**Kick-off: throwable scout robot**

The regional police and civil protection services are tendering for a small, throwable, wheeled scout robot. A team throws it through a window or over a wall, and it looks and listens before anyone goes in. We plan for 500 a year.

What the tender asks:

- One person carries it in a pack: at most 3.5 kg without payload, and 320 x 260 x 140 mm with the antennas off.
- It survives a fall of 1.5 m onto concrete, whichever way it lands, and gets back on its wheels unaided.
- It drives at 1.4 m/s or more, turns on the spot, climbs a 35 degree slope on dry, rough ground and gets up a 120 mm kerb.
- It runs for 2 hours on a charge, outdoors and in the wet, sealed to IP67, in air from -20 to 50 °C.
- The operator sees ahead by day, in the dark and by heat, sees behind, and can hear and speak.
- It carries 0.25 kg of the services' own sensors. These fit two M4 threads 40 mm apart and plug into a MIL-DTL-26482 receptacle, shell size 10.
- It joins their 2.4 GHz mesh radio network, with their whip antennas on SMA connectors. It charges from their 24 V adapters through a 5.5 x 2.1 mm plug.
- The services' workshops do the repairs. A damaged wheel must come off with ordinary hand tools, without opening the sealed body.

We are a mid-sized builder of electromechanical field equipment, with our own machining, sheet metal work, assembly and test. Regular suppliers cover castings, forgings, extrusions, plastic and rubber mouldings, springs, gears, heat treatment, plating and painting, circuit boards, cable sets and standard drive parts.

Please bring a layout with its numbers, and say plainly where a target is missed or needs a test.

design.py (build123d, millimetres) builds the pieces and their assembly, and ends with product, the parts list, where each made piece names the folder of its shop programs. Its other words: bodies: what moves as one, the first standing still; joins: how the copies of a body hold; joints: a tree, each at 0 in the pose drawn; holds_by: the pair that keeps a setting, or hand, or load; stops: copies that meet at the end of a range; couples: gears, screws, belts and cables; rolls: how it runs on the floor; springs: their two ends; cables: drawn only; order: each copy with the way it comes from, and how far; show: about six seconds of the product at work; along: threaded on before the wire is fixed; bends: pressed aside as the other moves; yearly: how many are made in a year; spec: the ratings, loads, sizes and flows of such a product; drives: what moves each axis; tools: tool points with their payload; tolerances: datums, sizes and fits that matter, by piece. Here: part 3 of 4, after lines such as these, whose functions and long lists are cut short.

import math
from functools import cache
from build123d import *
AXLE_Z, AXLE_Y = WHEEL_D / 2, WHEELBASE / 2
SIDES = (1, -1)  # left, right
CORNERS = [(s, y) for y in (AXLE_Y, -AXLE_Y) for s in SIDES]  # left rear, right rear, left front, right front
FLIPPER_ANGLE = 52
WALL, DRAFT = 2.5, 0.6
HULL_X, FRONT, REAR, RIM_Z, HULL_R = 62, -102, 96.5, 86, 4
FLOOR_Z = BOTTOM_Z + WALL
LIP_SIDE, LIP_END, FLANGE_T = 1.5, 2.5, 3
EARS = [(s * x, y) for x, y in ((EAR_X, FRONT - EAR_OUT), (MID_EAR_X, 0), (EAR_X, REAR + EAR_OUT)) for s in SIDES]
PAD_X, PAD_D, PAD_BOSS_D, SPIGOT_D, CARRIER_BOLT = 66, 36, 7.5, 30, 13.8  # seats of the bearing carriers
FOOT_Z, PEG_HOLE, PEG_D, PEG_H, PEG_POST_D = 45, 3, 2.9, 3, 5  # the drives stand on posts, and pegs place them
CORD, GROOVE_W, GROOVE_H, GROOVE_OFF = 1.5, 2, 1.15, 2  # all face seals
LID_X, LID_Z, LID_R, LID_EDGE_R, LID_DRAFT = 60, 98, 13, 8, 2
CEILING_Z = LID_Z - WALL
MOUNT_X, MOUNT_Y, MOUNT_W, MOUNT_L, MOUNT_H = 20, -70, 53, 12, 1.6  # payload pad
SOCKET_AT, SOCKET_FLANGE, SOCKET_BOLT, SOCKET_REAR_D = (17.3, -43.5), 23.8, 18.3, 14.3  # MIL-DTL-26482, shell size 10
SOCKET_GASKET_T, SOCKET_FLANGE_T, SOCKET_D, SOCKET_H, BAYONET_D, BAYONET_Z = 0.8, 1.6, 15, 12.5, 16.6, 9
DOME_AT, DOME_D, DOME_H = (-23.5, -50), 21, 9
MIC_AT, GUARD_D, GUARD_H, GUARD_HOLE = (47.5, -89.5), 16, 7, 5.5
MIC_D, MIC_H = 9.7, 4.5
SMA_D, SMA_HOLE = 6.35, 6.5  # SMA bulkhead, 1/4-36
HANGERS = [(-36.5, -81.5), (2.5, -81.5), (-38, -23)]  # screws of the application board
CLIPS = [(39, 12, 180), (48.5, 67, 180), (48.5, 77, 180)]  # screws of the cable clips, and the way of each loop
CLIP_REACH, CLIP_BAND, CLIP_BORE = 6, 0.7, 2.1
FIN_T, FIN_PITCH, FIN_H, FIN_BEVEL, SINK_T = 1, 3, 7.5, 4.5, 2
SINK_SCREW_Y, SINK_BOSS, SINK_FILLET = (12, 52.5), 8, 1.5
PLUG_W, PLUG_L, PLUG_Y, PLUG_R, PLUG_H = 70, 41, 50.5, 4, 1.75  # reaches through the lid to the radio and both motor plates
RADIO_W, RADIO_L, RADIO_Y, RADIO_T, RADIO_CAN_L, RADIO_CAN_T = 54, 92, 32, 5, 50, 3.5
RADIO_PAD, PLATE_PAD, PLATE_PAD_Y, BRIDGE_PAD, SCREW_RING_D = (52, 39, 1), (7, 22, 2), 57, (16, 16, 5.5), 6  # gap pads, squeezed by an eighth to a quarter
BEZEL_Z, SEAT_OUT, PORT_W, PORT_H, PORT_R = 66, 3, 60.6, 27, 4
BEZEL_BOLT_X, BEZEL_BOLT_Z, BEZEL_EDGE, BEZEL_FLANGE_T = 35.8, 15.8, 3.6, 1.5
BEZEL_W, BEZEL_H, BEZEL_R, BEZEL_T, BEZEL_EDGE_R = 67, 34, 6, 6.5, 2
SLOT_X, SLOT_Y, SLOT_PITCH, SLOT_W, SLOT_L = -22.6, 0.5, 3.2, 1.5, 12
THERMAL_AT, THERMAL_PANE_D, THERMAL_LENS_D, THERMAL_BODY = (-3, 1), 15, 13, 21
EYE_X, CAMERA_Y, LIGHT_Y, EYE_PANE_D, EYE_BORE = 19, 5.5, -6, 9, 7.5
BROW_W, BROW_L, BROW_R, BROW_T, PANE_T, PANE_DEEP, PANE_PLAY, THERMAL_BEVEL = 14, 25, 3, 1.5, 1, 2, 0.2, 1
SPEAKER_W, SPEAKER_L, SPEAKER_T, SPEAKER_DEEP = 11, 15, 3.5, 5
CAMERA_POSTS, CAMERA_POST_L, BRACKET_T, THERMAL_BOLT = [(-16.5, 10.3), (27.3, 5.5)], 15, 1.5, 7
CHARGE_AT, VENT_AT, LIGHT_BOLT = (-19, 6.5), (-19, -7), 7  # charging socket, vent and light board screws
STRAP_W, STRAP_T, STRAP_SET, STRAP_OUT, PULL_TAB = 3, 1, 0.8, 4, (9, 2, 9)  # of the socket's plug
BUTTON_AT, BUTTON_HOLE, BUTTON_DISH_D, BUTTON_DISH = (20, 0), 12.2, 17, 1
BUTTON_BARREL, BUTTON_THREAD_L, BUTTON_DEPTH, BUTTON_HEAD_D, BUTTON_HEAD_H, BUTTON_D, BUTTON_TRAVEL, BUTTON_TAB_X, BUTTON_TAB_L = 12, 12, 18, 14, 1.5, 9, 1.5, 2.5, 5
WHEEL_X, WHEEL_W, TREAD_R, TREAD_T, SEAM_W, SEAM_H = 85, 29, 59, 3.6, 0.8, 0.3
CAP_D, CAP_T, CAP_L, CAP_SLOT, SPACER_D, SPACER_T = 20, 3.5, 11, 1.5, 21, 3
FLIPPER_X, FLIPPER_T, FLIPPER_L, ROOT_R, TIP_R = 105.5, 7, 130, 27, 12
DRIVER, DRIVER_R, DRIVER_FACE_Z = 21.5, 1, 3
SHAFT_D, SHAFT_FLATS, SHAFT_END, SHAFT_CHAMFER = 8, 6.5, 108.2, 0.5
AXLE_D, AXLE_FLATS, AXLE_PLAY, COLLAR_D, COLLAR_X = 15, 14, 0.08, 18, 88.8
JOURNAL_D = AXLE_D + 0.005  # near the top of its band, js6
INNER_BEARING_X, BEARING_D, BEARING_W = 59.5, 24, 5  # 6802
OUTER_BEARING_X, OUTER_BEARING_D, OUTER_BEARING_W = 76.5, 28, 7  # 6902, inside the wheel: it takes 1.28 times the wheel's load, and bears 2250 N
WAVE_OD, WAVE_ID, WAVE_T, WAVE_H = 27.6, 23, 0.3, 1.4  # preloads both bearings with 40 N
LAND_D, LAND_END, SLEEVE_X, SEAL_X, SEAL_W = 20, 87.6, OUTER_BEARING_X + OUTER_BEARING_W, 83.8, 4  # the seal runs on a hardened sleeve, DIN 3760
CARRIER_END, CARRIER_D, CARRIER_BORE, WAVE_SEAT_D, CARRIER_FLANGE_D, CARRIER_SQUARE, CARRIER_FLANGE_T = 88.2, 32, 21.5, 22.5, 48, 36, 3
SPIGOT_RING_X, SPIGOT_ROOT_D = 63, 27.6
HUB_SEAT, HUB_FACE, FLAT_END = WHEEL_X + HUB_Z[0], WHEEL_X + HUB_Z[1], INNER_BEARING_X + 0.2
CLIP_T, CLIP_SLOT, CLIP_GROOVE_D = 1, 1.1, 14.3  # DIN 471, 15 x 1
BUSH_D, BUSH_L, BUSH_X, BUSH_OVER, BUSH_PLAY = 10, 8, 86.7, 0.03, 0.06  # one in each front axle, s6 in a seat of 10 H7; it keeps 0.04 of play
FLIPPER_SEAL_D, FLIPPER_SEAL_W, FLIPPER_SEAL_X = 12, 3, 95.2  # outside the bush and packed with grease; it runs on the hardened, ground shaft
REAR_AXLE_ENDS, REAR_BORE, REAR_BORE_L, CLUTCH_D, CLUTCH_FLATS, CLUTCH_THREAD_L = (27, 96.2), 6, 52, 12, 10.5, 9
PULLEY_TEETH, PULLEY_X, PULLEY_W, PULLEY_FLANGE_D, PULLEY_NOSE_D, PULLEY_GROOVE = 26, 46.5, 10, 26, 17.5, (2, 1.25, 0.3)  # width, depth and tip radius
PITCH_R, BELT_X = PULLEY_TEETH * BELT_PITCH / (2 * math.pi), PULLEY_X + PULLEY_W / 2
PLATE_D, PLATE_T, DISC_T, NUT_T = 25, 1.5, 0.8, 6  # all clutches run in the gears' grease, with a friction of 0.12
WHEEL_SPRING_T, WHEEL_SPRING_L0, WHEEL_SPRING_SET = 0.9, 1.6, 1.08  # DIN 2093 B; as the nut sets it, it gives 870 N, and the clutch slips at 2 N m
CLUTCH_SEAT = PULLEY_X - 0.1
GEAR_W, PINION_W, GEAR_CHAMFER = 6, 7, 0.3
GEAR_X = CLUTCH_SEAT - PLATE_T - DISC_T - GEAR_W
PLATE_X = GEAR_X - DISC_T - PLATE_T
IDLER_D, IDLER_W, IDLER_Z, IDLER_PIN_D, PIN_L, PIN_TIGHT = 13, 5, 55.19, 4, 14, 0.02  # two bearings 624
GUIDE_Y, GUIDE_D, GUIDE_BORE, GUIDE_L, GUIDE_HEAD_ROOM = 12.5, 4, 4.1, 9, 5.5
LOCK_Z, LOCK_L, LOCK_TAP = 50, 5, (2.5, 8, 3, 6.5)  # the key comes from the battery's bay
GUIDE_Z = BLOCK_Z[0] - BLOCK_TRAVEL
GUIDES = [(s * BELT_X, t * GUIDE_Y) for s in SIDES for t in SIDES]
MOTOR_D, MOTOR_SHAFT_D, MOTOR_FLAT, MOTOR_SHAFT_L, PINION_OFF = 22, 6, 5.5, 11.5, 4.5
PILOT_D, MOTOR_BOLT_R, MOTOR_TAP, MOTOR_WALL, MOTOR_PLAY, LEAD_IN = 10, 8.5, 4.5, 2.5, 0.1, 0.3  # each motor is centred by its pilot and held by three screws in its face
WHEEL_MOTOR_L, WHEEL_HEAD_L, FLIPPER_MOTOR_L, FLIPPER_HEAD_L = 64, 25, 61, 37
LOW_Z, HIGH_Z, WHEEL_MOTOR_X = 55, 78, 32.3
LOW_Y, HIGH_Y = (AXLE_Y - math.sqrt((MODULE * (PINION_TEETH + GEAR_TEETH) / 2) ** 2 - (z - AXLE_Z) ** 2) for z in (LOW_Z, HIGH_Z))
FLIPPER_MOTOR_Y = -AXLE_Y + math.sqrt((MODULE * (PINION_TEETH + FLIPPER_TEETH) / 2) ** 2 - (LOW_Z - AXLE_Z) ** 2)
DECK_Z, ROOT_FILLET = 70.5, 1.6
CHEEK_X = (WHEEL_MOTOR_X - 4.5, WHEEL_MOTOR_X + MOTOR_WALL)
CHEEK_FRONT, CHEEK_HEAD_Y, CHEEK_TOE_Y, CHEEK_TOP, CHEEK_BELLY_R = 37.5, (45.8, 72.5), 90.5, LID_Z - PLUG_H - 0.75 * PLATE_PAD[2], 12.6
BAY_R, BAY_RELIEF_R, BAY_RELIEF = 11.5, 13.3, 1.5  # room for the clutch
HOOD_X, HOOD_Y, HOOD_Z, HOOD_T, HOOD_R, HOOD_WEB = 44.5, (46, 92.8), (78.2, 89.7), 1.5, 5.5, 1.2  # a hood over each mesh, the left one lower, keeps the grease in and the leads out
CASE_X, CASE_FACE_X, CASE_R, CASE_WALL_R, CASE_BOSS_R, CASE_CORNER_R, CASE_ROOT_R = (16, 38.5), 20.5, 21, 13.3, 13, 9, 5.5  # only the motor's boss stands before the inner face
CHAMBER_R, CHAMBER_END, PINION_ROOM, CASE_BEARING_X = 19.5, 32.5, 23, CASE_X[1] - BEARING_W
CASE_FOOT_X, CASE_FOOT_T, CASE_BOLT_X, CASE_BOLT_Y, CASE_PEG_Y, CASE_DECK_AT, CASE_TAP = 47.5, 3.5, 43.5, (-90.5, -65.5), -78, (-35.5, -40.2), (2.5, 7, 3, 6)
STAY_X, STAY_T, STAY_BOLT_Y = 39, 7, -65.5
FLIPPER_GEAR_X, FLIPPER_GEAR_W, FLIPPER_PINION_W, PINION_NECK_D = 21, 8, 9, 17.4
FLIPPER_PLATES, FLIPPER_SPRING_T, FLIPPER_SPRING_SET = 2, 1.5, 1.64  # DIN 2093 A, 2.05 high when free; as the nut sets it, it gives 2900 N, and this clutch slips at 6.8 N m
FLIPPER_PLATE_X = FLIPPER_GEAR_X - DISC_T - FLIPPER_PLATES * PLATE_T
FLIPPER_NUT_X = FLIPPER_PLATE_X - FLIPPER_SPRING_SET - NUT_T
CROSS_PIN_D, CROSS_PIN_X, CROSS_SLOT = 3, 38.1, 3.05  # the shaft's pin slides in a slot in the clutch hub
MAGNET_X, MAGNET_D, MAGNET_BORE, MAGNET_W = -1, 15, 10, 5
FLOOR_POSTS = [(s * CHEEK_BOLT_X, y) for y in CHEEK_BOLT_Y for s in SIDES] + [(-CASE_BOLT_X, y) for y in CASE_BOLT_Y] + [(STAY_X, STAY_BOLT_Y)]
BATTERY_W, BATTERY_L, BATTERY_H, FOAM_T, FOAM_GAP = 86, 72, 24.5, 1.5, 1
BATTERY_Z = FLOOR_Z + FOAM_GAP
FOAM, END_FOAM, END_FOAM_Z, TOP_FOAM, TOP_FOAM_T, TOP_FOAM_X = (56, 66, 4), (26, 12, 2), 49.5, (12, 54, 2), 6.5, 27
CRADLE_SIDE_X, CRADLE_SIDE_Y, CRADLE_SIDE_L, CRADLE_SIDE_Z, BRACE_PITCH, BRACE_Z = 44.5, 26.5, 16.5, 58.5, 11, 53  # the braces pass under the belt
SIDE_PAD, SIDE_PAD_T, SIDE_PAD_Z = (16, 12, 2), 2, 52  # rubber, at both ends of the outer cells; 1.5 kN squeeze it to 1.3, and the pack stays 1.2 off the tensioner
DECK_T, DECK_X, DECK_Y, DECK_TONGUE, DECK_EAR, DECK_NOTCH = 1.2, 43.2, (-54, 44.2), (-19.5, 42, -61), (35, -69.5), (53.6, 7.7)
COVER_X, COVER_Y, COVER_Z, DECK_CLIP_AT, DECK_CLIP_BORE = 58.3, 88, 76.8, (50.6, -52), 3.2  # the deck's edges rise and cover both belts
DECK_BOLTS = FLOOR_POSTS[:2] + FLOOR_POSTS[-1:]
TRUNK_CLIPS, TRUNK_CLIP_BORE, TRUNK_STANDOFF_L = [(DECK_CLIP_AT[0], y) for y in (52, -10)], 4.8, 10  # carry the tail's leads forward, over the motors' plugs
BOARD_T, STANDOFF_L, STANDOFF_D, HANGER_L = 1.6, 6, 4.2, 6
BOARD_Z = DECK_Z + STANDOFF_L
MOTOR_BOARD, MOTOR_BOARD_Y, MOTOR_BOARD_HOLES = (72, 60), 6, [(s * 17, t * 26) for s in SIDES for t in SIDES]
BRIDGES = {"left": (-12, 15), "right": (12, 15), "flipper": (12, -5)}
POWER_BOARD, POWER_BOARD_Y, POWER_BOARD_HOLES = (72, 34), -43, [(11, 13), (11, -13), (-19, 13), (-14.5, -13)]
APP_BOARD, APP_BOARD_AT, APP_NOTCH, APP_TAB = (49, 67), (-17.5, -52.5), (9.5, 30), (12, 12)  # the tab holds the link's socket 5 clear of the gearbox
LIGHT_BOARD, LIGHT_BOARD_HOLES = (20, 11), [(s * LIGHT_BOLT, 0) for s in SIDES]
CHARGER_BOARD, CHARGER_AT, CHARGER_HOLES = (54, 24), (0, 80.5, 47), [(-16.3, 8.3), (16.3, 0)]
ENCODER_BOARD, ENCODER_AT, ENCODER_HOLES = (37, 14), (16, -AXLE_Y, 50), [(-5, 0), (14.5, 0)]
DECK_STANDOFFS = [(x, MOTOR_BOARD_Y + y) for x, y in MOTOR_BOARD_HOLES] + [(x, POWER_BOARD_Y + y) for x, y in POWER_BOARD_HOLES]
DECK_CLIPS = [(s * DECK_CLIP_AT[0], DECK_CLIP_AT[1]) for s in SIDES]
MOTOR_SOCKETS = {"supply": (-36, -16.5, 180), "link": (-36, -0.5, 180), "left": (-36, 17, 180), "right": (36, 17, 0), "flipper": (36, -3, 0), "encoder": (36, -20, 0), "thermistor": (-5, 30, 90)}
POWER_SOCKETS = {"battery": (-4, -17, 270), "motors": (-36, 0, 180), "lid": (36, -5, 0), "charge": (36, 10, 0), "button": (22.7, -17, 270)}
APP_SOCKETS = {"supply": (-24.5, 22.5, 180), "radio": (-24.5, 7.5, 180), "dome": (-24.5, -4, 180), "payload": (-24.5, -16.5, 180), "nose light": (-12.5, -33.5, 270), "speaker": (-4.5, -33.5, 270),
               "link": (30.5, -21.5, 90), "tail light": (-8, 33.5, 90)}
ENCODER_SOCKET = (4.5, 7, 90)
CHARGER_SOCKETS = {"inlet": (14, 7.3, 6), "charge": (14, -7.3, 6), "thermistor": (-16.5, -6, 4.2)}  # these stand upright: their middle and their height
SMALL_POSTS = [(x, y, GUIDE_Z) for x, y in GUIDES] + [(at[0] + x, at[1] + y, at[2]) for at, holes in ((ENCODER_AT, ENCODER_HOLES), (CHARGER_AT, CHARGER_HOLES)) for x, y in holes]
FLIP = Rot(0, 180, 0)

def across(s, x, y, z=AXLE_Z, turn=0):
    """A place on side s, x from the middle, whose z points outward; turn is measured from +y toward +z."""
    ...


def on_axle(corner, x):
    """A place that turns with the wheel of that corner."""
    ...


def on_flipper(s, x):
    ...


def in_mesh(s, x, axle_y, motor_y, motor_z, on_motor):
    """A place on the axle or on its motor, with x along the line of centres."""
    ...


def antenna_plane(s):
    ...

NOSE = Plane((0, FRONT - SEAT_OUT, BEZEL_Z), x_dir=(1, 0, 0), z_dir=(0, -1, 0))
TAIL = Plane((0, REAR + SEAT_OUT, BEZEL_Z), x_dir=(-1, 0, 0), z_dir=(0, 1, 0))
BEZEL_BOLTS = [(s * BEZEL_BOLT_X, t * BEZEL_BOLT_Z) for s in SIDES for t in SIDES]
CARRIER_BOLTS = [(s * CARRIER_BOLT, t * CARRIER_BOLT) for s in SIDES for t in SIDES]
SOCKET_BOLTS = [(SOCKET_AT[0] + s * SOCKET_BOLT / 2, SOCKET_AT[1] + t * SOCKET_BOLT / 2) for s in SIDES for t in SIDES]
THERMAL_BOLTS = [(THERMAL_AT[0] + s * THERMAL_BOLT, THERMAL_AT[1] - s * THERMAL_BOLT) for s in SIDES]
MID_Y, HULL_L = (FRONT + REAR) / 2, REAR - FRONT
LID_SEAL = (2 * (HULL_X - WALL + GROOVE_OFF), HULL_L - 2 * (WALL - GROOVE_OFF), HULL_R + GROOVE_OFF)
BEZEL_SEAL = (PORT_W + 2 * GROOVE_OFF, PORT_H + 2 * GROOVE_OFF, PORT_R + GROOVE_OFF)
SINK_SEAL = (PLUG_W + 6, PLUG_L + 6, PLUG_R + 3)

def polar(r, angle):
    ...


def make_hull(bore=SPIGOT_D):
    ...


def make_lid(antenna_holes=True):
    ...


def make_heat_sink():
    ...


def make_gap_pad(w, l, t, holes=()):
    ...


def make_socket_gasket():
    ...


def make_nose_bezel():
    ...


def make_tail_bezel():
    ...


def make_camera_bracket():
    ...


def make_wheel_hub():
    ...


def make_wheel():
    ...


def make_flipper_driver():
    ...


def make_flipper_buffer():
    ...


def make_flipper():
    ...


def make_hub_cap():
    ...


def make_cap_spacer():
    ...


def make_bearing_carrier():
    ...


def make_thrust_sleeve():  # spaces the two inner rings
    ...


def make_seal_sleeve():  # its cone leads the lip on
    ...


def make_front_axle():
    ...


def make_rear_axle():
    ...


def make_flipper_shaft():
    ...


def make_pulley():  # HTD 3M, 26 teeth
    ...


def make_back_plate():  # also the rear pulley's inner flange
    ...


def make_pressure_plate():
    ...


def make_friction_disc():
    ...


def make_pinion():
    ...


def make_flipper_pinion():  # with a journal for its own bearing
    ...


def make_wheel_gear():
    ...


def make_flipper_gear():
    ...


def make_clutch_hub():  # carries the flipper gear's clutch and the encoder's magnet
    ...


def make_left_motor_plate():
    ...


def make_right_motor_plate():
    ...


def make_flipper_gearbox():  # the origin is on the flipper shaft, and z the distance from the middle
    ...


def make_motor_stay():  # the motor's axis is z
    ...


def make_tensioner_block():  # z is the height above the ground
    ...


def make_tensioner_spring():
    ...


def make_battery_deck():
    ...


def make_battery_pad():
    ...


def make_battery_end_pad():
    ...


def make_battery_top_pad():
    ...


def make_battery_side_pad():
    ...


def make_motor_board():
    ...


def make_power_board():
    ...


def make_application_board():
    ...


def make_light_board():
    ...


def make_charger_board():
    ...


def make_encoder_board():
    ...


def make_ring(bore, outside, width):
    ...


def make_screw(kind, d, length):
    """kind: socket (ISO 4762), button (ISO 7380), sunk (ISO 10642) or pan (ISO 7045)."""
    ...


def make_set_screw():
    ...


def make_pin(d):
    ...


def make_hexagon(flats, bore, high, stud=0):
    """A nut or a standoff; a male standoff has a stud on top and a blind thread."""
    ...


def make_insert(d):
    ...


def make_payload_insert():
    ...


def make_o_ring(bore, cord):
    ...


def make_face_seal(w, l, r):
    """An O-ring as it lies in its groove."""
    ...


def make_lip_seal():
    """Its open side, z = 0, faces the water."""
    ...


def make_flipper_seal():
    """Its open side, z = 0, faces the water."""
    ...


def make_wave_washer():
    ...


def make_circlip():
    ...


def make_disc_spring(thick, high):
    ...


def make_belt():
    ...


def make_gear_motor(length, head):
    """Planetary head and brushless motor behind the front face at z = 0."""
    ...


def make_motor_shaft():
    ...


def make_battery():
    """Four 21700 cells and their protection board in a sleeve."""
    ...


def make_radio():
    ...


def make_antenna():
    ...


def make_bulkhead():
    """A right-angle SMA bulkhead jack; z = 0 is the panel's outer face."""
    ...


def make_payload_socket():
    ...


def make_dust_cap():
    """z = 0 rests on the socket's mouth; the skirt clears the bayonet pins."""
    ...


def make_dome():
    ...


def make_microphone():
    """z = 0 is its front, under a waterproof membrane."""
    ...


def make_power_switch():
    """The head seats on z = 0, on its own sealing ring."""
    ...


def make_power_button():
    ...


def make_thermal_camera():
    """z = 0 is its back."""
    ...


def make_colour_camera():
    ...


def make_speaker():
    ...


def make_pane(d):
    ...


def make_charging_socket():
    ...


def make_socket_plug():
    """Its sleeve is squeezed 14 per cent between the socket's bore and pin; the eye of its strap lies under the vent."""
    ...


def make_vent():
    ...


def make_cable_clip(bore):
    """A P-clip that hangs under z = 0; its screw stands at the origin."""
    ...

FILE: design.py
MOTORS = [(1, WHEEL_MOTOR_X, AXLE_Y, LOW_Y, LOW_Z), (-1, WHEEL_MOTOR_X, AXLE_Y, HIGH_Y, HIGH_Z), (-1, CASE_X[0], -AXLE_Y, FLIPPER_MOTOR_Y, LOW_Z)]  # left, right, flipper: side, front face, axle, motor axis
BUTTON = TAIL.location * Pos(*BUTTON_AT, BEZEL_T - BUTTON_DISH)
DECK_CLIP_Z, TRUNK_CLIP_Z = COVER_Z + STANDOFF_L + 2 * CLIP_BAND, COVER_Z + TRUNK_STANDOFF_L

if __name__ == "__main__":
    nose, tail, ends = NOSE.location, TAIL.location, (NOSE.location, TAIL.location)
    eyes = (nose * Pos(EYE_X, 0), tail)
    motors = [in_mesh(*m, True) for m in MOTORS]
    wheels, rear, front = range(4), (0, 1), (2, 3)
    caps = [on_axle(c, HUB_FACE) for c in rear] + [on_flipper(s, FLIPPER_X + DRIVER_FACE_Z) for s in SIDES]
    case_bearings = [on_flipper(-1, CASE_BEARING_X), across(-1, CASE_BEARING_X, FLIPPER_MOTOR_Y, LOW_Z)]
    antennas = [antenna_plane(s).location for s in SIDES]
    flange_z, seal_z, hung_z = LID_Z + SOCKET_GASKET_T, GROOVE_H - CORD / 2, CEILING_Z - HANGER_L
    insert, small_insert, circlip, standoff = make_insert(3), make_insert(2.5), make_circlip(), make_ring(2.5, STANDOFF_D, STANDOFF_L)
    inner_ring, outer_ring, idler_inner, idler_outer = make_ring(AXLE_D, 17.9, BEARING_W), make_ring(18.4, BEARING_D, BEARING_W), make_ring(4, 6.9, IDLER_W), make_ring(7.4, IDLER_D, IDLER_W)
    sunk_m3, sunk_m25, pan_m25, pan_m2, nut_m25 = make_screw("sunk", 3, 8), make_screw("sunk", 2.5, 6), make_screw("pan", 2.5, 5), make_screw("pan", 2, 5), make_hexagon(5, 2.5, 2)
    carrier, pulley, pinion, motor_shaft, belt, cap = make_bearing_carrier(), make_pulley(), make_pinion(), make_motor_shaft(), make_belt(), make_hub_cap()
    rear_axle, front_axle, wheel_gear = make_rear_axle(), make_front_axle(), make_wheel_gear()
    disc, pressure_plate, clutch_nut = make_friction_disc(), make_pressure_plate(), make_hexagon(18, CLUTCH_D, NUT_T)
    assembly = Compound(children=[
        Location() * make_hull(),  # Hull-1
        *[Pos(x, y, RIM_Z) * insert for x, y in EARS],  # Lid insert
        *[across(s, PAD_X, y) * Pos(*at) * insert for s, y in CORNERS for at in CARRIER_BOLTS],  # Carrier insert
        *[end * Pos(*at) * insert for end in ends for at in BEZEL_BOLTS],  # Bezel insert
        *[Pos(x, y, FOOT_Z) * insert for x, y in FLOOR_POSTS],  # Floor insert
        *[Pos(*at) * small_insert for at in SMALL_POSTS],  # Small insert
        across(1, 0, AXLE_Y) * make_left_motor_plate(),  # Left motor plate-1
        across(-1, 0, AXLE_Y) * make_right_motor_plate(),  # Right motor plate-1
        *[Pos(x, y, AXLE_Z - BAY_R) * make_screw("button", 3, 10) for x, y in FLOOR_POSTS[2:4]],  # Motor plate screw
        *[Pos(s * sum(CHEEK_X) / 2, PLATE_PAD_Y, CHEEK_TOP) * make_gap_pad(*PLATE_PAD) for s in SIDES],  # Motor plate thermal pad
        across(-1, 0, -AXLE_Y, turn=180) * make_flipper_gearbox(),  # Flipper gearbox-1
        *[Pos(x, y, FOOT_Z + CASE_FOOT_T) * sunk_m3 for x, y in FLOOR_POSTS[4:6]],  # Gearbox screw
        across(1, STAY_X, FLIPPER_MOTOR_Y, LOW_Z) * make_motor_stay(),  # Motor stay-1
        *[at * make_gear_motor(WHEEL_MOTOR_L, WHEEL_HEAD_L) for at in motors[:2]],  # Wheel gear motor
        *[at * motor_shaft for at in motors[:2]],  # Wheel motor shaft
        motors[2] * make_gear_motor(FLIPPER_MOTOR_L, FLIPPER_HEAD_L),  # Flipper gear motor-1
        motors[2] * motor_shaft,  # Flipper motor shaft-1
        *[at * Pos(*polar(MOTOR_BOLT_R, 120 * k), MOTOR_WALL) * sunk_m25 for at in motors[:2] for k in range(3)],  # Wheel motor screw
        *[motors[2] * Pos(*polar(MOTOR_BOLT_R, 120 * k), MOTOR_WALL) * make_screw("button", 2.5, 6) for k in range(3)],  # Flipper motor screw
        *[at * Pos(0, 0, PINION_OFF) * pinion for at in motors[:2]],  # Pinion
        motors[2] * Pos(0, 0, PINION_OFF) * make_flipper_pinion(),  # Flipper pinion-1
        *[at * outer_ring for at in case_bearings],  # Gearbox bearing outer ring
        *[at * inner_ring for at in case_bearings],  # Gearbox bearing inner ring
        *[across(s, 0, y) * carrier for s, y in CORNERS],  # Bearing carrier
        *[across(s, SPIGOT_RING_X, y) * make_o_ring(SPIGOT_ROOT_D, CORD) for s, y in CORNERS],  # Carrier O-ring
        *[across(s, PAD_X + CARRIER_FLANGE_T, y) * Pos(*at) * sunk_m3 for s, y in CORNERS for at in CARRIER_BOLTS],  # Carrier screw
        *[across(s, INNER_BEARING_X, y) * outer_ring for s, y in CORNERS],  # Axle bearing outer ring
        *[across(s, INNER_BEARING_X, y) * inner_ring for s, y in CORNERS],  # Axle bearing inner ring

        *[across(s, OUTER_BEARING_X, y) * make_ring(19.7, OUTER_BEARING_D, OUTER_BEARING_W) for s, y in CORNERS],  # Wheel bearing outer ring
        *[across(s, OUTER_BEARING_X, y) * make_ring(AXLE_D, 19.2, OUTER_BEARING_W) for s, y in CORNERS],  # Wheel bearing inner ring
        *[across(s, OUTER_BEARING_X - WAVE_H, y) * make_wave_washer() for s, y in CORNERS],  # Wave washer
        *[across(s, 0, y) * make_thrust_sleeve() for s, y in CORNERS],  # Thrust sleeve
        *[across(s, 0, y) * make_seal_sleeve() for s, y in CORNERS],  # Seal sleeve
        *[across(s, SEAL_X + SEAL_W, y) * FLIP * make_lip_seal() for s, y in CORNERS],  # Shaft seal
        *[on_axle(c, 0) * rear_axle for c in rear],  # Rear axle
        *[on_axle(c, 0) * front_axle for c in front],  # Front axle
        *[on_axle(c, PULLEY_X) * pulley for c in wheels],  # Pulley
        *[on_axle(c, CLUTCH_SEAT - PLATE_T) * make_back_plate() for c in rear],  # Back plate
        *[on_axle(c, x) * disc for x in (GEAR_X + GEAR_W, GEAR_X - DISC_T) for c in rear],  # Friction disc
        *[on_flipper(-1, x) * disc for x in (FLIPPER_GEAR_X + FLIPPER_GEAR_W, FLIPPER_GEAR_X - DISC_T)],  # Friction disc
        *[in_mesh(s, GEAR_X, *axes, False) * wheel_gear for s, _, *axes in MOTORS[:2]],  # Wheel gear
        *[on_axle(c, PLATE_X) * pressure_plate for c in rear],  # Pressure plate
        *[on_flipper(-1, FLIPPER_PLATE_X + k * PLATE_T) * pressure_plate for k in reversed(range(FLIPPER_PLATES))],  # Pressure plate
        *[on_axle(c, PLATE_X + (WHEEL_SPRING_L0 - WHEEL_SPRING_SET) / 2) * FLIP * make_disc_spring(WHEEL_SPRING_T, WHEEL_SPRING_L0) for c in rear],  # Disc spring
        on_flipper(-1, FLIPPER_PLATE_X) * FLIP * make_disc_spring(FLIPPER_SPRING_T, FLIPPER_SPRING_SET),  # Flipper disc spring-1
        *[on_axle(c, PLATE_X - WHEEL_SPRING_SET - NUT_T) * clutch_nut for c in rear],  # Clutch nut
        on_flipper(-1, FLIPPER_NUT_X) * clutch_nut,  # Clutch nut-3
        *[on_axle(c, x) * circlip for x in (PULLEY_X - CLIP_T, HUB_FACE) for c in front],  # Circlip
        on_flipper(-1, CASE_X[1]) * circlip,  # Circlip-5
        *[on_axle(c, BUSH_X) * make_ring(SHAFT_D + BUSH_PLAY, BUSH_D + BUSH_OVER, BUSH_L) for c in front],  # Flipper bush
        *[on_axle(c, FLIPPER_SEAL_X + FLIPPER_SEAL_W) * FLIP * make_flipper_seal() for c in front],  # Flipper seal
        *[on_axle(c, HUB_FACE + CLIP_T) * make_flipper_buffer() for c in front],  # Flipper buffer
        *[across(1, s * BELT_X, 0, turn=180) * belt for s in SIDES],  # Timing belt
        *[Pos(s * BELT_X, 0) * Rot(0, 0, 90 - 90 * s) * make_tensioner_block() for s in SIDES],  # Tensioner block
        *[across(s, BELT_X - GUIDE_D / 2 - LOCK_L, t * GUIDE_Y, LOCK_Z) * FLIP * make_set_screw() for s in SIDES for t in SIDES],  # Tensioner set screw
        *[across(s, PULLEY_X + k * IDLER_W, 0, IDLER_Z) * idler_inner for k in (1, 0) for s in SIDES],  # Idler inner ring
        *[across(s, PULLEY_X + k * IDLER_W, 0, IDLER_Z) * idler_outer for k in (1, 0) for s in SIDES],  # Idler outer ring
        *[across(s, BELT_X - PIN_L / 2, 0, IDLER_Z) * make_pin(IDLER_PIN_D) for s in SIDES],  # Idler pin
        *[Pos(x, y, FLOOR_Z) * make_tensioner_spring() for x, y in GUIDES],  # Tensioner spring
        *[Pos(x, y, GUIDE_Z) * make_ring(2.7, GUIDE_D, GUIDE_L) for x, y in GUIDES],  # Tensioner guide
        *[Pos(x, y, GUIDE_Z + GUIDE_L) * make_screw("pan", 2.5, 12) for x, y in GUIDES],  # Tensioner screw
        on_flipper(1, 0) * make_flipper_shaft(),  # Flipper shaft-1
        on_flipper(1, -CROSS_PIN_X) * Rot(90, 0, 0) * Pos(0, 0, -PIN_L / 2) * make_pin(CROSS_PIN_D),  # Cross pin-1
        on_flipper(-1, 0) * make_clutch_hub(),  # Clutch hub-1
        in_mesh(-1, FLIPPER_GEAR_X, *MOTORS[2][2:], False) * make_flipper_gear(),  # Flipper gear-1
        on_flipper(-1, MAGNET_X) * make_ring(MAGNET_BORE, MAGNET_D, MAGNET_W),  # Encoder magnet-1
        Pos(*ENCODER_AT) * make_encoder_board(),  # Encoder board-1
        Pos(*CHARGER_AT) * make_charger_board(),  # Charger board-1
        *[Pos(x, y, z + BOARD_T) * pan_m25 for x, y, z in SMALL_POSTS[4:]],  # Board screw
        *[on_axle(c, WHEEL_X) * make_wheel_hub() for c in wheels],  # Wheel hub
        *[on_axle(c, WHEEL_X) * make_wheel() for c in wheels],  # Wheel
        *[on_flipper(s, FLIPPER_X) * make_flipper_driver() for s in SIDES],  # Flipper driver
        *[on_flipper(s, FLIPPER_X) * make_flipper() for s in SIDES],  # Flipper
        *[at * make_cap_spacer() for at in caps],  # Cap spacer
        *[at * Pos(0, 0, SPACER_T) * cap for at in caps],  # Hub cap
        Pos(0, 0, FLOOR_Z) * make_battery_pad(),  # Battery pad-1
        Pos(0, 0, BATTERY_Z + BATTERY_H / 2) * make_battery(),  # Battery-1
        *[Pos(0, t * BATTERY_L / 2, END_FOAM_Z) * Rot(-90 * t, 0, 0) * make_battery_end_pad() for t in SIDES],  # Battery end pad
        *[across(s, CRADLE_SIDE_X, t * CRADLE_SIDE_Y, FLOOR_Z, 90 - 90 * s) * Rot(DRAFT, 0, 0) * Pos(0, SIDE_PAD_Z - FLOOR_Z) * FLIP * make_battery_side_pad() for s in SIDES for t in SIDES],  # Battery side pad
        *[Pos(s * TOP_FOAM_X, 0, DECK_Z - TOP_FOAM_T) * make_battery_top_pad() for s in SIDES],  # Battery top pad
        Pos(0, 0, DECK_Z) * make_battery_deck(),  # Battery deck-1
        *[Pos(x, y, DECK_Z) * standoff for x, y in DECK_STANDOFFS],  # Deck standoff
        *[Pos(x, y, COVER_Z) * standoff for x, y in DECK_CLIPS],  # Deck standoff
        *[Pos(x, y, COVER_Z) * make_ring(2.5, STANDOFF_D, TRUNK_STANDOFF_L) for x, y in TRUNK_CLIPS],  # Trunk standoff
        Pos(*CASE_DECK_AT, DECK_Z + DECK_T) * make_screw("button", 3, 6),  # Deck screw-1
        *[Pos(x, y, DECK_Z + DECK_T) * make_screw("socket", 3, 30) for x, y in DECK_BOLTS],  # Long deck screw
        *[Pos(x, MOTOR_BOARD_Y + y, DECK_Z + DECK_T) * make_gap_pad(*BRIDGE_PAD) for x, y in BRIDGES.values()],  # Bridge thermal pad
        Pos(0, MOTOR_BOARD_Y, BOARD_Z) * make_motor_board(),  # Motor board-1
        Pos(0, POWER_BOARD_Y, BOARD_Z) * make_power_board(),  # Power board-1
        *[Pos(x, y, BOARD_Z + BOARD_T) * pan_m25 for x, y in DECK_STANDOFFS],  # Board screw
        *[Pos(x, y, DECK_CLIP_Z) * Rot(0, 0, 180 * (x < 0)) * make_cable_clip(DECK_CLIP_BORE) for x, y in DECK_CLIPS],  # Deck clip
        *[Pos(x, y, DECK_CLIP_Z) * pan_m25 for x, y in DECK_CLIPS],  # Deck clip screw
        *[Pos(x, y, TRUNK_CLIP_Z) * FLIP * make_cable_clip(TRUNK_CLIP_BORE) for x, y in TRUNK_CLIPS],  # Trunk clip
        *[Pos(x, y, TRUNK_CLIP_Z + 2 * CLIP_BAND) * pan_m25 for x, y in TRUNK_CLIPS],  # Deck clip screw
        nose * make_nose_bezel(),  # Nose bezel-1
        tail * make_tail_bezel(),  # Tail bezel-1
        *[end * Pos(0, 0, -seal_z) * make_face_seal(*BEZEL_SEAL) for end in ends],  # Bezel O-ring
        *[end * Pos(*at, BEZEL_FLANGE_T) * make_screw("socket", 3, 5) for end in ends for at in BEZEL_BOLTS],  # Bezel screw
        *[eye * Pos(0, y, BEZEL_T + BROW_T - PANE_DEEP) * make_pane(EYE_PANE_D) for eye in eyes for y in (CAMERA_Y, LIGHT_Y)],  # Glass window
        nose * Pos(*THERMAL_AT, BEZEL_T - PANE_DEEP) * make_pane(THERMAL_PANE_D),  # Thermal window-1
        *[eye * Pos(0, CAMERA_Y) * make_colour_camera() for eye in eyes],  # Colour camera
        *[eye * Pos(0, LIGHT_Y, -BOARD_T) * make_light_board() for eye in eyes],  # Light board
        *[eye * Pos(x, LIGHT_Y + y, -BOARD_T) * FLIP * pan_m2 for eye in eyes for x, y in LIGHT_BOARD_HOLES],  # Light screw
        nose * Pos(SLOT_X, SLOT_Y, SPEAKER_DEEP) * make_speaker(),  # Speaker-1
        nose * Pos(*THERMAL_AT, -CAMERA_POST_L) * make_thermal_camera(),  # Thermal camera-1
        *[nose * Pos(*at, -CAMERA_POST_L) * Rot(0, 0, 30) * make_hexagon(5, 2.5, CAMERA_POST_L, 4) for at in CAMERA_POSTS],  # Camera standoff
        nose * Pos(0, 0, -CAMERA_POST_L - BRACKET_T) * make_camera_bracket(),  # Camera bracket-1
        *[nose * Pos(*at, -CAMERA_POST_L - BRACKET_T) * FLIP * pan_m2 for at in THERMAL_BOLTS],  # Camera screw
        *[nose * Pos(*at, -CAMERA_POST_L - BRACKET_T) * FLIP * pan_m25 for at in CAMERA_POSTS],  # Bracket screw
        tail * Pos(*CHARGE_AT, BEZEL_T) * make_charging_socket(),  # Charging socket-1
        tail * Pos(*CHARGE_AT, BEZEL_T + 2) * make_socket_plug(),  # Charging socket plug-1
        tail * Pos(*VENT_AT, BEZEL_T + STRAP_SET) * make_vent(),  # Pressure vent-1
        BUTTON * make_power_switch(),  # Power switch-1
        BUTTON * make_power_button(),  # Power button-1
        tail * Pos(*BUTTON_AT) * FLIP * make_hexagon(14, BUTTON_BARREL, 3),  # Power switch nut-1
        Pos(0, MID_Y, RIM_Z - seal_z) * make_face_seal(*LID_SEAL),  # Lid O-ring-1
        Location() * make_lid(),  # Lid-1
        *[Pos(x, y, RIM_Z + FLANGE_T) * sunk_m3 for x, y in EARS],  # Lid screw
        *[Pos(s * MOUNT_X, MOUNT_Y, LID_Z + MOUNT_H) * make_payload_insert() for s in SIDES],  # Payload insert
        Pos(0, 0, LID_Z) * make_heat_sink(),  # Heat sink-1
        Pos(0, PLUG_Y, LID_Z + seal_z) * make_face_seal(*SINK_SEAL),  # Heat sink O-ring-1
        Pos(0, SINK_SCREW_Y[0], LID_Z + seal_z) * make_o_ring(SCREW_RING_D, CORD),  # Radio screw O-ring-1
        Pos(0, PLUG_Y, CEILING_Z) * make_gap_pad(*RADIO_PAD, [(0, SINK_SCREW_Y[1] - PLUG_Y)]),  # Thermal pad-1
        Pos(0, RADIO_Y, CEILING_Z) * make_radio(),  # Radio module-1
        *[Pos(0, y, LID_Z + SINK_T + FIN_H) * make_screw("sunk", 3, 16) for y in SINK_SCREW_Y],  # Radio screw
        Pos(*SOCKET_AT, LID_Z) * make_socket_gasket(),  # Socket gasket-1
        Pos(*SOCKET_AT, flange_z) * make_payload_socket(),  # Payload socket-1
        *[Pos(*at, flange_z + SOCKET_FLANGE_T) * make_screw("pan", 2.5, 8) for at in SOCKET_BOLTS],  # Socket screw
        *[Pos(*at, CEILING_Z - 2) * nut_m25 for at in SOCKET_BOLTS],  # Socket nut
        Pos(*SOCKET_AT, flange_z + SOCKET_H) * make_dust_cap(),  # Dust cap-1
        Pos(*DOME_AT, LID_Z) * make_dome(),  # Positioning antenna-1
        Pos(*DOME_AT, CEILING_Z - 2) * make_hexagon(10, 8, 2),  # Dome nut-1
        Pos(*MIC_AT, LID_Z + GUARD_H - WALL) * make_microphone(),  # Microphone-1
        *[at * make_bulkhead() for at in antennas],  # Antenna bulkhead
        *[at * make_hexagon(7.9, SMA_D, 1.8) for at in antennas],  # Bulkhead nut
        *[at * make_antenna() for at in antennas],  # Antenna
        *[Pos(x, y, LID_Z) * make_screw("sunk", 2.5, 5) for x, y in HANGERS],  # Hanger screw
        *[Pos(x, y, hung_z) * make_hexagon(5, 2.5, HANGER_L) for x, y in HANGERS],  # Hanger standoff
        Pos(*APP_BOARD_AT, hung_z) * FLIP * make_application_board(),  # Application board-1
        *[Pos(x, y, hung_z - BOARD_T) * FLIP * make_screw("pan", 2.5, 4) for x, y in HANGERS],  # Application board screw
        *[Pos(x, y, LID_Z) * sunk_m25 for x, y, _ in CLIPS],  # Clip screw
        *[Pos(x, y, CEILING_Z) * Rot(0, 0, way) * make_cable_clip(CLIP_BORE) for x, y, way in CLIPS],  # Cable clip
        *[Pos(x, y, CEILING_Z - 3.4) * Rot(0, 0, 30) * nut_m25 for x, y, _ in CLIPS],  # Clip nut
    ])


def copies(name, *numbers):
    """copies("Wheel", 1, 3) names two copies; a range stands for all its numbers."""
    return [f"{name}-{n}" for item in numbers for n in (item if isinstance(item, range) else [item])]


def first(name, count):
    return copies(name, range(1, count + 1))


def put(names, way, travel):
    return {"put": [names] if isinstance(names, str) else names, "from": list(way), "travel": travel}


def made(name, material, finish, **more):
    return {name: {"folder": name.lower().replace(" ", "_"), "material": material, "finish": finish, **more}}


def bought(name, unit, material, finish, grams, **more):
    return {name: {"bought": unit, "material": material, "finish": finish, "grams": grams, **more}}


def standard(name, unit, finish=None):
    return {name: {"bought": unit, **({"finish": finish} if finish else {})}}


def thread(male, d, pitch, start, end):
    return {"male": male, "d": d, "pitch": pitch, "from": list(start), "to": list(end)}


ABOVE, BELOW, AHEAD, BEHIND = (0, 0, 1), (0, 0, -1), (0, -1, 0), (0, 1, 0)
SIDE_NAMES = ("left", "right")
AXLE_NAMES = ("left rear wheel", "right rear wheel", "left front wheel", "right front wheel")
WHEEL_MOTOR = "brushless planetary gear motor 22 mm, 14.4 V, 25 W, 21:1, 350 rpm, 0.57 N m, Hall encoder"
FLIPPER_MOTOR = "brushless planetary gear motor 22 mm, 14.4 V, 10 W, 225:1, 32 rpm, 2.1 N m, Hall encoder"
POWER_SWITCH = "sealed push button switch for a 12 mm hole, latching, 36 V 2 A, IP67"
MOTOR_THREADS = [thread(False, 2.5, 0.45, (*polar(MOTOR_BOLT_R, 120 * k), 0), (*polar(MOTOR_BOLT_R, 120 * k), -MOTOR_TAP)) for k in range(3)]
JOURNAL = {"at": [JOURNAL_D / 2, 0, OUTER_BEARING_X], "size": "js6", "ra": 0.8}
BLACK, NYLON, STAINLESS = "black anodised", "#151924 plastic", "stainless steel"


def bearing(name, n):
    return [f"{name} inner ring-{n}", f"{name} outer ring-{n}"]


def axle_body(n):
    """All that turns with wheel n."""
    common = [f"{name}-{n}" for name in ("Wheel", "Wheel hub", "Pulley", "Axle bearing inner ring", "Wheel bearing inner ring", "Thrust sleeve", "Seal sleeve")]
    if n > 2:
        return common + [f"Front axle-{n - 2}", *[f"Flipper {name}-{n - 2}" for name in ("bush", "seal", "buffer")], *copies("Circlip", n - 2, n)]
    return common + [f"{name}-{n}" for name in ("Rear axle", "Back plate", "Wheel gear", "Pressure plate", "Disc spring", "Clutch nut", "Cap spacer", "Hub cap")] + copies("Friction disc", n, n + 2)


FLIPPER_CLUTCH = ["Friction disc-5", "Flipper gear-1", "Friction disc-6", *copies("Pressure plate", 3, 4), "Flipper disc spring-1", "Clutch nut-3", "Encoder magnet-1"]


def cartridge(n):
    """Built on the bench. Each bearing is pressed by its inner ring and slides into the carrier; the seal goes on last, over the sleeve's cone."""
    s = CORNERS[n - 1][0]
    outer, inner = (s, 0, 0), (-s, 0, 0)
    if n > 2:
        axle, stack = [{"put": [f"Front axle-{n - 2}"]}, put(f"Flipper bush-{n - 2}", outer, 15)], [f"Pulley-{n}", f"Circlip-{n - 2}"]
    else:
        axle = [{"put": [f"Rear axle-{n}"]}]
        stack = [f"Pulley-{n}", f"Back plate-{n}", f"Friction disc-{n}", f"Wheel gear-{n}", f"Friction disc-{n + 2}", f"Pressure plate-{n}", f"Disc spring-{n}", f"Clutch nut-{n}"]
    axle += [put(names, inner, 65) for names in (f"Seal sleeve-{n}", bearing("Wheel bearing", n), f"Thrust sleeve-{n}")]
    steps = [{"put": [f"Bearing carrier-{n}"]}, put(f"Carrier O-ring-{n}", inner, 10), put(f"Wave washer-{n}", outer, 20), {"group": f"axle {n}", "steps": axle}, put(f"@axle {n}", outer, 65),
             *[put(names, inner, 40) for names in (bearing("Axle bearing", n), *stack)], put(f"Shaft seal-{n}", outer, 20)]
    return [{"group": f"cartridge {n}", "steps": steps}, put(f"@cartridge {n}", outer, 70), put(copies("Carrier screw", range(4 * n - 3, 4 * n + 1)), outer, 12)]


def motor(n, name, pinion):
    s, k = MOTORS[n - 1][0], 1 + (n == 2)
    return [put([f"{name} gear motor-{k}", f"{name} motor shaft-{k}"], (-s, 0, 0), 20), put(copies(f"{name} motor screw", range(3 * k - 2, 3 * k + 1)), (s, 0, 0), 32), put(pinion, (s, 0, 0), 30)]


def tensioner(n):
    steps = [{"put": [f"Tensioner block-{n}"]}, *[put(bearing("Idler", k), ABOVE, 12) for k in (n, n + 2)], put(f"Idler pin-{n}", (SIDES[n - 1], 0, 0), 16)]
    return [{"group": f"tensioner {n}", "steps": steps}, put(f"@tensioner {n}", ABOVE, 45)]


def bezel(n, name, outer, inner, before, after):
    steps = [{"put": [f"{name} bezel-1"]}, put(copies("Glass window", 2 * n - 1, 2 * n), outer, 6), *before, put(f"Colour camera-{n}", inner, 20), put(f"Light board-{n}", inner, 20),
             put(copies("Light screw", 2 * n - 1, 2 * n), inner, 20), *after]
    return [put(f"Bezel O-ring-{n}", outer, 15), {"group": name, "steps": steps}, put(f"@{name}", outer, 30), put(copies("Bezel screw", range(4 * n - 3, 4 * n + 1)), outer, 10)]


def overmoulded(name, insert, s, travel):
    return [{"group": name.lower(), "steps": [{"put": [insert]}, put(name, (s, 0, 0), 35)]}, put(f"@{name.lower()}", (s, 0, 0), travel)]


def antenna_way(n, sense):
    return tuple(antenna_plane(SIDES[n - 1]).z_dir * sense)


LEFT, RIGHT = (1, 0, 0), (-1, 0, 0)
ORDER = [
    {"put": ["Hull-1"]}, put(first("Lid insert", 6), ABOVE, 10), put(first("Floor insert", len(FLOOR_POSTS)) + first("Small insert", len(SMALL_POSTS)), ABOVE, 45),
    *[put(copies("Carrier insert", range(4 * k + 1, 4 * k + 5)), (s, 0, 0), 10) for k, (s, _) in enumerate(CORNERS)],
    put(first("Bezel insert", 4), AHEAD, 10), put(copies("Bezel insert", range(5, 9)), BEHIND, 10),
    put(["Encoder board-1", "Charger board-1"], ABOVE, 40), put(first("Board screw", 4), ABOVE, 45),
    put(first("Tensioner spring", 4), ABOVE, 50), *tensioner(1), *tensioner(2), put(first("Tensioner guide", 4), ABOVE, 45), put(first("Tensioner screw", 4), ABOVE, 45),
    {"group": "wheel motors", "steps": [{"put": ["Left motor plate-1"]}, *motor(1, "Wheel", "Pinion-1"),
                                        {"group": "right motor", "steps": [{"put": ["Right motor plate-1"]}, *motor(2, "Wheel", "Pinion-2")]}, put("@right motor", RIGHT, 70)]},
    put("@wheel motors", ABOVE, 50), put(first("Motor plate screw", 2), ABOVE, 50),
    {"group": "flipper drive", "steps": [
        {"put": ["Flipper gearbox-1"]}, {"group": "clutch", "steps": [{"put": ["Clutch hub-1"]}, *[put(name, LEFT, 35) for name in FLIPPER_CLUTCH]]}, put("@clutch", LEFT, 30),
        put(bearing("Gearbox bearing", 1), RIGHT, 15), put("Circlip-5", RIGHT, 10),
        {"group": "flipper pinion", "steps": [{"put": ["Flipper pinion-1"]}, put(bearing("Gearbox bearing", 2), RIGHT, 10)]},  # pressed on the bench; shaft and seat are both slip fits, and bonded
        *motor(3, "Flipper", "@flipper pinion"), put("Motor stay-1", LEFT, 10)]},
    put("@flipper drive", ABOVE, 50), put(first("Gearbox screw", 2), ABOVE, 50),
    *cartridge(1), *cartridge(2), *cartridge(3),
    {"group": "shaft", "steps": [{"put": ["Flipper shaft-1"]}, put("Cross pin-1", (0, *polar(1, 90 - FLIPPER_ANGLE)), 15)]}, put("@shaft", RIGHT, 215), *cartridge(4),
    {"put": first("Timing belt", 2), "in_place": "threaded"},  # the endless belts are laid slack over the idlers first, and cartridges and shaft pass through them
    *[step for n, s in enumerate(SIDES, 1) for step in (put(f"Flipper seal-{n}", (s, 0, 0), 16), put(copies("Tensioner set screw", 2 * n - 1, 2 * n), (-s, 0, 0), 8))],
    *bezel(1, "Nose", AHEAD, BEHIND, [put("Thermal window-1", AHEAD, 6), put("Speaker-1", BEHIND, 10)],
           [put(first("Camera standoff", 2), BEHIND, 10), {"group": "thermal camera", "steps": [{"put": ["Thermal camera-1"]}, put("Camera bracket-1", BEHIND, 10), put(first("Camera screw", 2), BEHIND, 10)]},
            put("@thermal camera", BEHIND, 25), put(first("Bracket screw", 2), BEHIND, 10)]),
    *bezel(2, "Tail", BEHIND, AHEAD, [put(["Power switch-1", "Power button-1"], BEHIND, 30), put("Power switch nut-1", AHEAD, 25)],
           [put("Charging socket-1", BEHIND, 20), put("Charging socket plug-1", BEHIND, 10), put("Pressure vent-1", BEHIND, 20)]),
    *[put(copies("Battery side pad", 2 * n - 1, 2 * n), (-s, 0, 0), 5) for n, s in enumerate(SIDES, 1)],
    put("Battery pad-1", ABOVE, 60), {"group": "pack", "steps": [{"put": ["Battery-1"]}, put("Battery end pad-1", BEHIND, 5), put("Battery end pad-2", AHEAD, 5)]}, put("@pack", ABOVE, 60),
    {"group": "deck", "steps": [{"put": ["Battery deck-1"]}, put(first("Deck standoff", 10) + first("Trunk standoff", 2), BELOW, 15), put(first("Battery top pad", 2), BELOW, 15)]}, put("@deck", ABOVE, 30),
    put(["Deck screw-1", *first("Long deck screw", 3)], ABOVE, 45), put(first("Bridge thermal pad", 3) + first("Motor plate thermal pad", 2), ABOVE, 25),
    put(["Motor board-1", "Power board-1", *first("Deck clip", 2), *first("Trunk clip", 2)], ABOVE, 20), put(copies("Board screw", range(5, 13)) + first("Deck clip screw", 4), ABOVE, 20),
    {"group": "lid", "steps": [
        {"put": ["Lid-1"]}, put(first("Payload insert", 2), ABOVE, 12), put("Microphone-1", BELOW, 25),
        {"group": "heat sink", "steps": [{"put": ["Heat sink-1"]}, put(["Heat sink O-ring-1", "Radio screw O-ring-1", "Thermal pad-1"], BELOW, 6)]}, put("@heat sink", ABOVE, 10),
        put("Radio module-1", BELOW, 15), put(first("Radio screw", 2), ABOVE, 20),
        put("Socket gasket-1", ABOVE, 10), put("Payload socket-1", ABOVE, 15), put(first("Socket screw", 4), ABOVE, 25), put(first("Socket nut", 4), BELOW, 12),
        put("Positioning antenna-1", ABOVE, 10), put("Dome nut-1", BELOW, 12),
        *[step for n in (1, 2) for step in (put(f"Antenna bulkhead-{n}", antenna_way(n, -1), 15), put(f"Bulkhead nut-{n}", antenna_way(n, 1), 15))],
        put(first("Hanger standoff", 3) + first("Cable clip", 3), BELOW, 12), put(first("Hanger screw", 3) + first("Clip screw", 3), ABOVE, 12), put(first("Clip nut", 3), BELOW, 12),
        put("Application board-1", BELOW, 10), put(first("Application board screw", 3), BELOW, 10)]},
    put("Lid O-ring-1", ABOVE, 10), put("@lid", ABOVE, 20), put(first("Lid screw", 6), ABOVE, 25),
    *[step for n, (s, _) in enumerate(CORNERS, 1) for step in overmoulded(f"Wheel-{n}", f"Wheel hub-{n}", s, 45)],
    *[step for n, s in enumerate(SIDES, 1) for step in (
        put(f"Circlip-{n + 2}", (s, 0, 0), 15), put(f"Flipper buffer-{n}", (s, 0, 0), 15), *overmoulded(f"Flipper-{n}", f"Flipper driver-{n}", s, 15),
        put(copies("Cap spacer", n, n + 2), (s, 0, 0), 10), put(copies("Hub cap", n, n + 2), (s, 0, 0), 20), put(f"Antenna-{n}", antenna_way(n, 1), 20))],
    put("Dust cap-1", ABOVE, 15)]


def mouth(board, name, out):
    """The point that lies out mm before a socket of a board; (0) is its mouth."""
    place, sockets = {"motor": (Pos(0, MOTOR_BOARD_Y, BOARD_Z), MOTOR_SOCKETS), "power": (Pos(0, POWER_BOARD_Y, BOARD_Z), POWER_SOCKETS), "encoder": (Pos(*ENCODER_AT), {name: ENCODER_SOCKET}),
                      "lid": (Pos(*APP_BOARD_AT, CEILING_Z - HANGER_L) * FLIP, APP_SOCKETS)}[board]
    x, y, way = sockets[name]
    high = 3.7 if name in BRIDGES else 2.6 if name in ("supply", "battery", "motors", "lid", "charge") else 2
    return tuple((place * Pos(x, y, BOARD_T + high) * Pos(*polar(out - 0.6, way))).position)


def plug(board, name, out):
    """From a socket's mouth straight out to the cable's first corner."""
    return [mouth(board, name, 0), mouth(board, name, out)]


def upright(name, z):
    """From a socket of the charger board straight up to z."""
    x, y, high = CHARGER_SOCKETS[name]
    return [(CHARGER_AT[0] + x, CHARGER_AT[1] + y, level) for level in (CHARGER_AT[2] + BOARD_T + high - 0.6, z)]


def trunk(aside, up, y, end):
    """A lead's place in the bundle that crosses the left hood at y and runs forward through the clips, as far as end."""
    x, low, high = TRUNK_CLIPS[0][0] - CLIP_REACH + aside, HOOD_Z[0] + HOOD_T + TRUNK_CLIP_BORE / 2 + up, TRUNK_CLIP_Z + CLIP_BAND + TRUNK_CLIP_BORE / 2 + up
    return [(21, y, low), (x, y, low), (x, 70, low), (x, TRUNK_CLIPS[0][1] + 5, high), (x, end, high)]

def lead(d, finish, *corners):
    """A cable along straight runs; each corner is rounded to 3.3 diameters."""
    points = [Vector(corner) for corner in corners]
    ways = [(b - a).normalized() for a, b in zip(points, points[1:])]
    through = [(points[0], ways[0])]
    for corner, before, after in zip(points[1:], ways, ways[1:]):
        reach = 3.3 * d * math.tan(math.radians(before.get_angle(after)) / 2)
        through += [(corner - before * reach, before), (corner + after * reach, after)]
    through.append((points[-1], ways[-1]))
    return {"d": d, "finish": finish, "through": [["hull", [round(v, 2) for v in point], [round(v, 3) for v in way]] for point, way in through]}


def pair(d, side, *corners):
    """A red and a black wire that run side by side; side points from the middle to the red one at the start."""
    points = [Vector(corner) for corner in corners]
    ways = [(b - a).normalized() for a, b in zip(points, points[1:])]
    side, shifts = Vector(side), [Vector(side)]
    for before, after in zip(ways, ways[1:]):
        slip = side.dot(after) / (1 + before.dot(after))
        shifts.append(side - before * slip)
        side -= (before + after) * slip
    return [lead(d, finish, *[point + shift * sense for point, shift in zip(points, shifts + [side])]) for finish, sense in ((RED, 1), (DARK, -1))]


# Rails
#   INLET 24 V, 3 A fuse: from the tail's socket to the charger board, which gives the pack 2 A up to 16.8 V, and only between 0 and 45 C
#   PACK  14.4 V, 15 A fuse: battery to power board
#   VM    14.4 V, 11 A peak: behind the main switch, which the power button works and which cuts all drives; to the motor board
#   VLID  14.4 V, 3 A fuse: to the application board, and from there to the radio (0.6 A) and the payload socket (1.1 A fuse)
#   +5V   2 A, from the converter on the power board: lights (0.1 A each), amplifier, dome; cameras and microphone are fed by the radio
#   +5V   0.1 A, from a regulator on the motor board: Hall sensors and bootstrap diodes
#   +3V3  on the motor board for its controller and the encoder; on the application board for controller and gyroscope
# Each motor has a bridge of 5.5 A with its own shunt, and one cable of three phases and five Hall wires; the controller holds the wheels to 2.3 A, 4.6 A peak, and the flippers to 0.9 A, 1.4 A peak.
# One thermistor of the pack goes to the charger and one to the motor board, whose reading halves the radio's power from 65 C and cuts the drives back from 72 C.
# The shell sheds 1.1 W/K: in air of 50 C the pack reaches 59 C at rest (10 W) and 65 to 68 C when driving (17 to 20 W), and its cells may be discharged up to 80 C.
# The flipper encoder goes to the motor board's SPI. The link carries a serial line and the run signal; when that drops, the motors brake. There is no brake and no fan.
# All leads from the hull reach the lid in its front half and are 80 longer than drawn, so that it can be tipped up by 60 degrees on the nose; the spare lies tied over the power board
# The tail's leads are laid in from above, none under a motor; the deck's covers, the hoods and the gearbox keep all leads from belts and gears.
NOSE_Y, TAIL_Y, RADIO_FRONT, RADIO_REAR, RADIO_Z = NOSE.origin.Y, TAIL.origin.Y, RADIO_Y - RADIO_L / 2, RADIO_Y + RADIO_L / 2, CEILING_Z - RADIO_T / 2
CLIP_X, CLIP_Z, PLUG_IN = [x + polar(CLIP_REACH, way)[0] for x, _, way in CLIPS], CEILING_Z - CLIP_BAND - CLIP_BORE / 2, 6
LOOP_X, LOOP_Z = DECK_CLIP_AT[0] + CLIP_REACH, DECK_CLIP_Z - CLIP_BAND - DECK_CLIP_BORE / 2
CAMERA_Z, LIGHT_Z, PACK_TOP = BEZEL_Z + CAMERA_Y, BEZEL_Z + LIGHT_Y, BATTERY_Z + BATTERY_H
UNDER_DECK, RISER_Y = 68.3, 41.3  # the pack's leads come up through the deck's notch
RED, DARK, GREY = "red rubber", "black rubber", "grey rubber"
CABLES = [
    *pair(2.4, (1.3, 0, 0), (10, -29.5, PACK_TOP), (10, -34, UNDER_DECK), (10, -73, UNDER_DECK), mouth("power", "battery", 13.6), mouth("power", "battery", -PLUG_IN)),
    *pair(2.4, (0, 1.3, 0), mouth("power", "motors", -PLUG_IN), mouth("power", "motors", 14), mouth("motor", "supply", 14), mouth("motor", "supply", -PLUG_IN)),
    lead(3, DARK, (-23, LOW_Y - 10.2, LOW_Z + 4.1), (-23, 43, 66), (-23, 43, 81.8), (-53.4, 43, 81.8), *plug("motor", "left", 18)[::-1]),
    lead(3, DARK, (20, HIGH_Y - 10.3, 81.8), (28, 43, 81.8), (53.4, 43, 81.8), *plug("motor", "right", 18)[::-1]),
    lead(3, DARK, (31, FLIPPER_MOTOR_Y - 9, LOW_Z + 6.3), (31, -72, LOOP_Z), (55.5, -68, LOOP_Z), (LOOP_X, -57, LOOP_Z), (LOOP_X, -46, LOOP_Z), *plug("motor", "flipper", 20)[::-1]),
    *pair(1.1, (0.6, 0, 0), *plug("encoder", "encoder", 6), (21, -65, 73.5), (36, -63.5, 79.3), (53.9, -61, 79.3), (53.9, -22, 79.3), *plug("motor", "encoder", 11)[::-1]),
    *pair(1.4, (0, 0, -0.75), (-CHARGE_AT[0], TAIL_Y + BEZEL_T - 13, BEZEL_Z + CHARGE_AT[1]), (-CHARGE_AT[0], 87.5, BEZEL_Z + CHARGE_AT[1]), *upright("inlet", 59)[::-1]),
    *pair(1.4, (0, 0.75, 0), *upright("charge", 62), (14, 77, 81), *trunk(0, -1.15, 77, -16), (48.5, -26, 81.5), *plug("power", "charge", 12)[::-1]),
    *pair(0.8, (0, 0.45, 0), *upright("thermistor", 60), (-10, 74.5, 82.3), *trunk(-1, 0.2, 79, 44), (36, 39.5, 85.5), (12, RISER_Y, 85.5), (12, RISER_Y, UNDER_DECK), (12, 33, PACK_TOP)),
    *pair(0.8, (0.45, 0, 0), (-5, 33, PACK_TOP), (-5, RISER_Y, UNDER_DECK), *plug("motor", "thermistor", 5.9)[::-1]),
    *pair(0.8, (0, 0, 0.45), tuple((BUTTON * Pos(0, 0, -BUTTON_DEPTH - BUTTON_TAB_L)).position), (-20, 78.5, BEZEL_Z), (-20, 79, 82.3), *trunk(1, 0.2, 81, -16), (55, -30, 85.6), (55, -62, 85.6),
          (32, -77, 86), *plug("power", "button", 17)[::-1]),
    lead(2.6, RED, *plug("power", "lid", 11), (46, -30, 86), (22, -28, 85.3), *plug("lid", "supply", 7)[::-1]),
    lead(1.6, GREY, *plug("lid", "link", 5), (-LOOP_X, -59, LOOP_Z), (-LOOP_X, -46, LOOP_Z), *plug("motor", "link", 18)[::-1]),
    lead(1.8, GREY, *plug("lid", "radio", 27), (CLIP_X[0], -30, 90.6), (CLIP_X[0], -6, 90.6), (CLIP_X[0], 5, CLIP_Z), (CLIP_X[0], 20, CLIP_Z), (37.5, 42, CLIP_Z), (38.5, 55, CLIP_Z), (CLIP_X[1], 61.5, CLIP_Z),
         (CLIP_X[1], 87, CLIP_Z), (15, 87, RADIO_Z), (15, RADIO_REAR, RADIO_Z)),
    lead(1.8, GREY, *plug("lid", "payload", 10.9), (SOCKET_AT[0], SOCKET_AT[1] - SOCKET_REAR_D / 2, 91.5)),
    *pair(0.8, (0, 0.45, 0), *plug("lid", "dome", 5.5), (11.5, -61.5, 92.7), (DOME_AT[0] + 4, DOME_AT[1], 92.7)),
    *pair(0.8, (0.45, 0, 0), *plug("lid", "nose light", 7.5), (10, -93, 85), (10, -93.5, LIGHT_Z + 2), (EYE_X, -94.5, LIGHT_Z + 2), (EYE_X, NOSE_Y + 4.5, LIGHT_Z + 2)),
    *pair(0.8, (0.45, 0, 0), *plug("lid", "speaker", 6), (-21.5, -96.5, 81.5), (-21.5, -101.5, 75.5), (-21.5, -101.5, BEZEL_Z), (-21.5, NOSE_Y - SPEAKER_DEEP + SPEAKER_T, BEZEL_Z)),
    *pair(0.8, (0, 0.45, 0), (*MIC_AT, LID_Z + GUARD_H - WALL - MIC_H), (*MIC_AT, 88.5), (55.5, -66, 88.5), (55.5, -36, 88.5), (42, -18, RADIO_Z + 1), (33, -9, RADIO_Z + 1), (RADIO_W / 2, -9, RADIO_Z + 1)),
    *pair(0.8, (0, 0, 0.45), (0, TAIL_Y - 4.5, LIGHT_Z + 2), (0, 89, LIGHT_Z + 2), (6, 84, 70), (6, 83, 83.4), *trunk(-0.7, 1.3, 83, -18), (34, -18, 85.9), (0, -14.9, 85.9), *plug("lid", "tail light", 4.7)[::-1]),
    lead(1.2, DARK, (EYE_X, NOSE_Y + 7, CAMERA_Z), (EYE_X, -93.3, CAMERA_Z), (31.8, -90, 93.5), (31.8, -28, 93.5), (18, -22, RADIO_Z), (18, RADIO_FRONT, RADIO_Z)),
    lead(1.2, DARK, (-10, -95, BEZEL_Z + THERMAL_AT[1] + THERMAL_BODY / 2), (-10, -95, 90.9), (-10, RADIO_FRONT, 91.3)),
    lead(1.2, DARK, (0, TAIL_Y - 7, CAMERA_Z), (0, 87, CAMERA_Z), (0, 86, 83.5), *trunk(1, 1.4, 86, -23), (36, -23, 88.3), (11, -23, 88.3), (11, RADIO_FRONT, 92)),
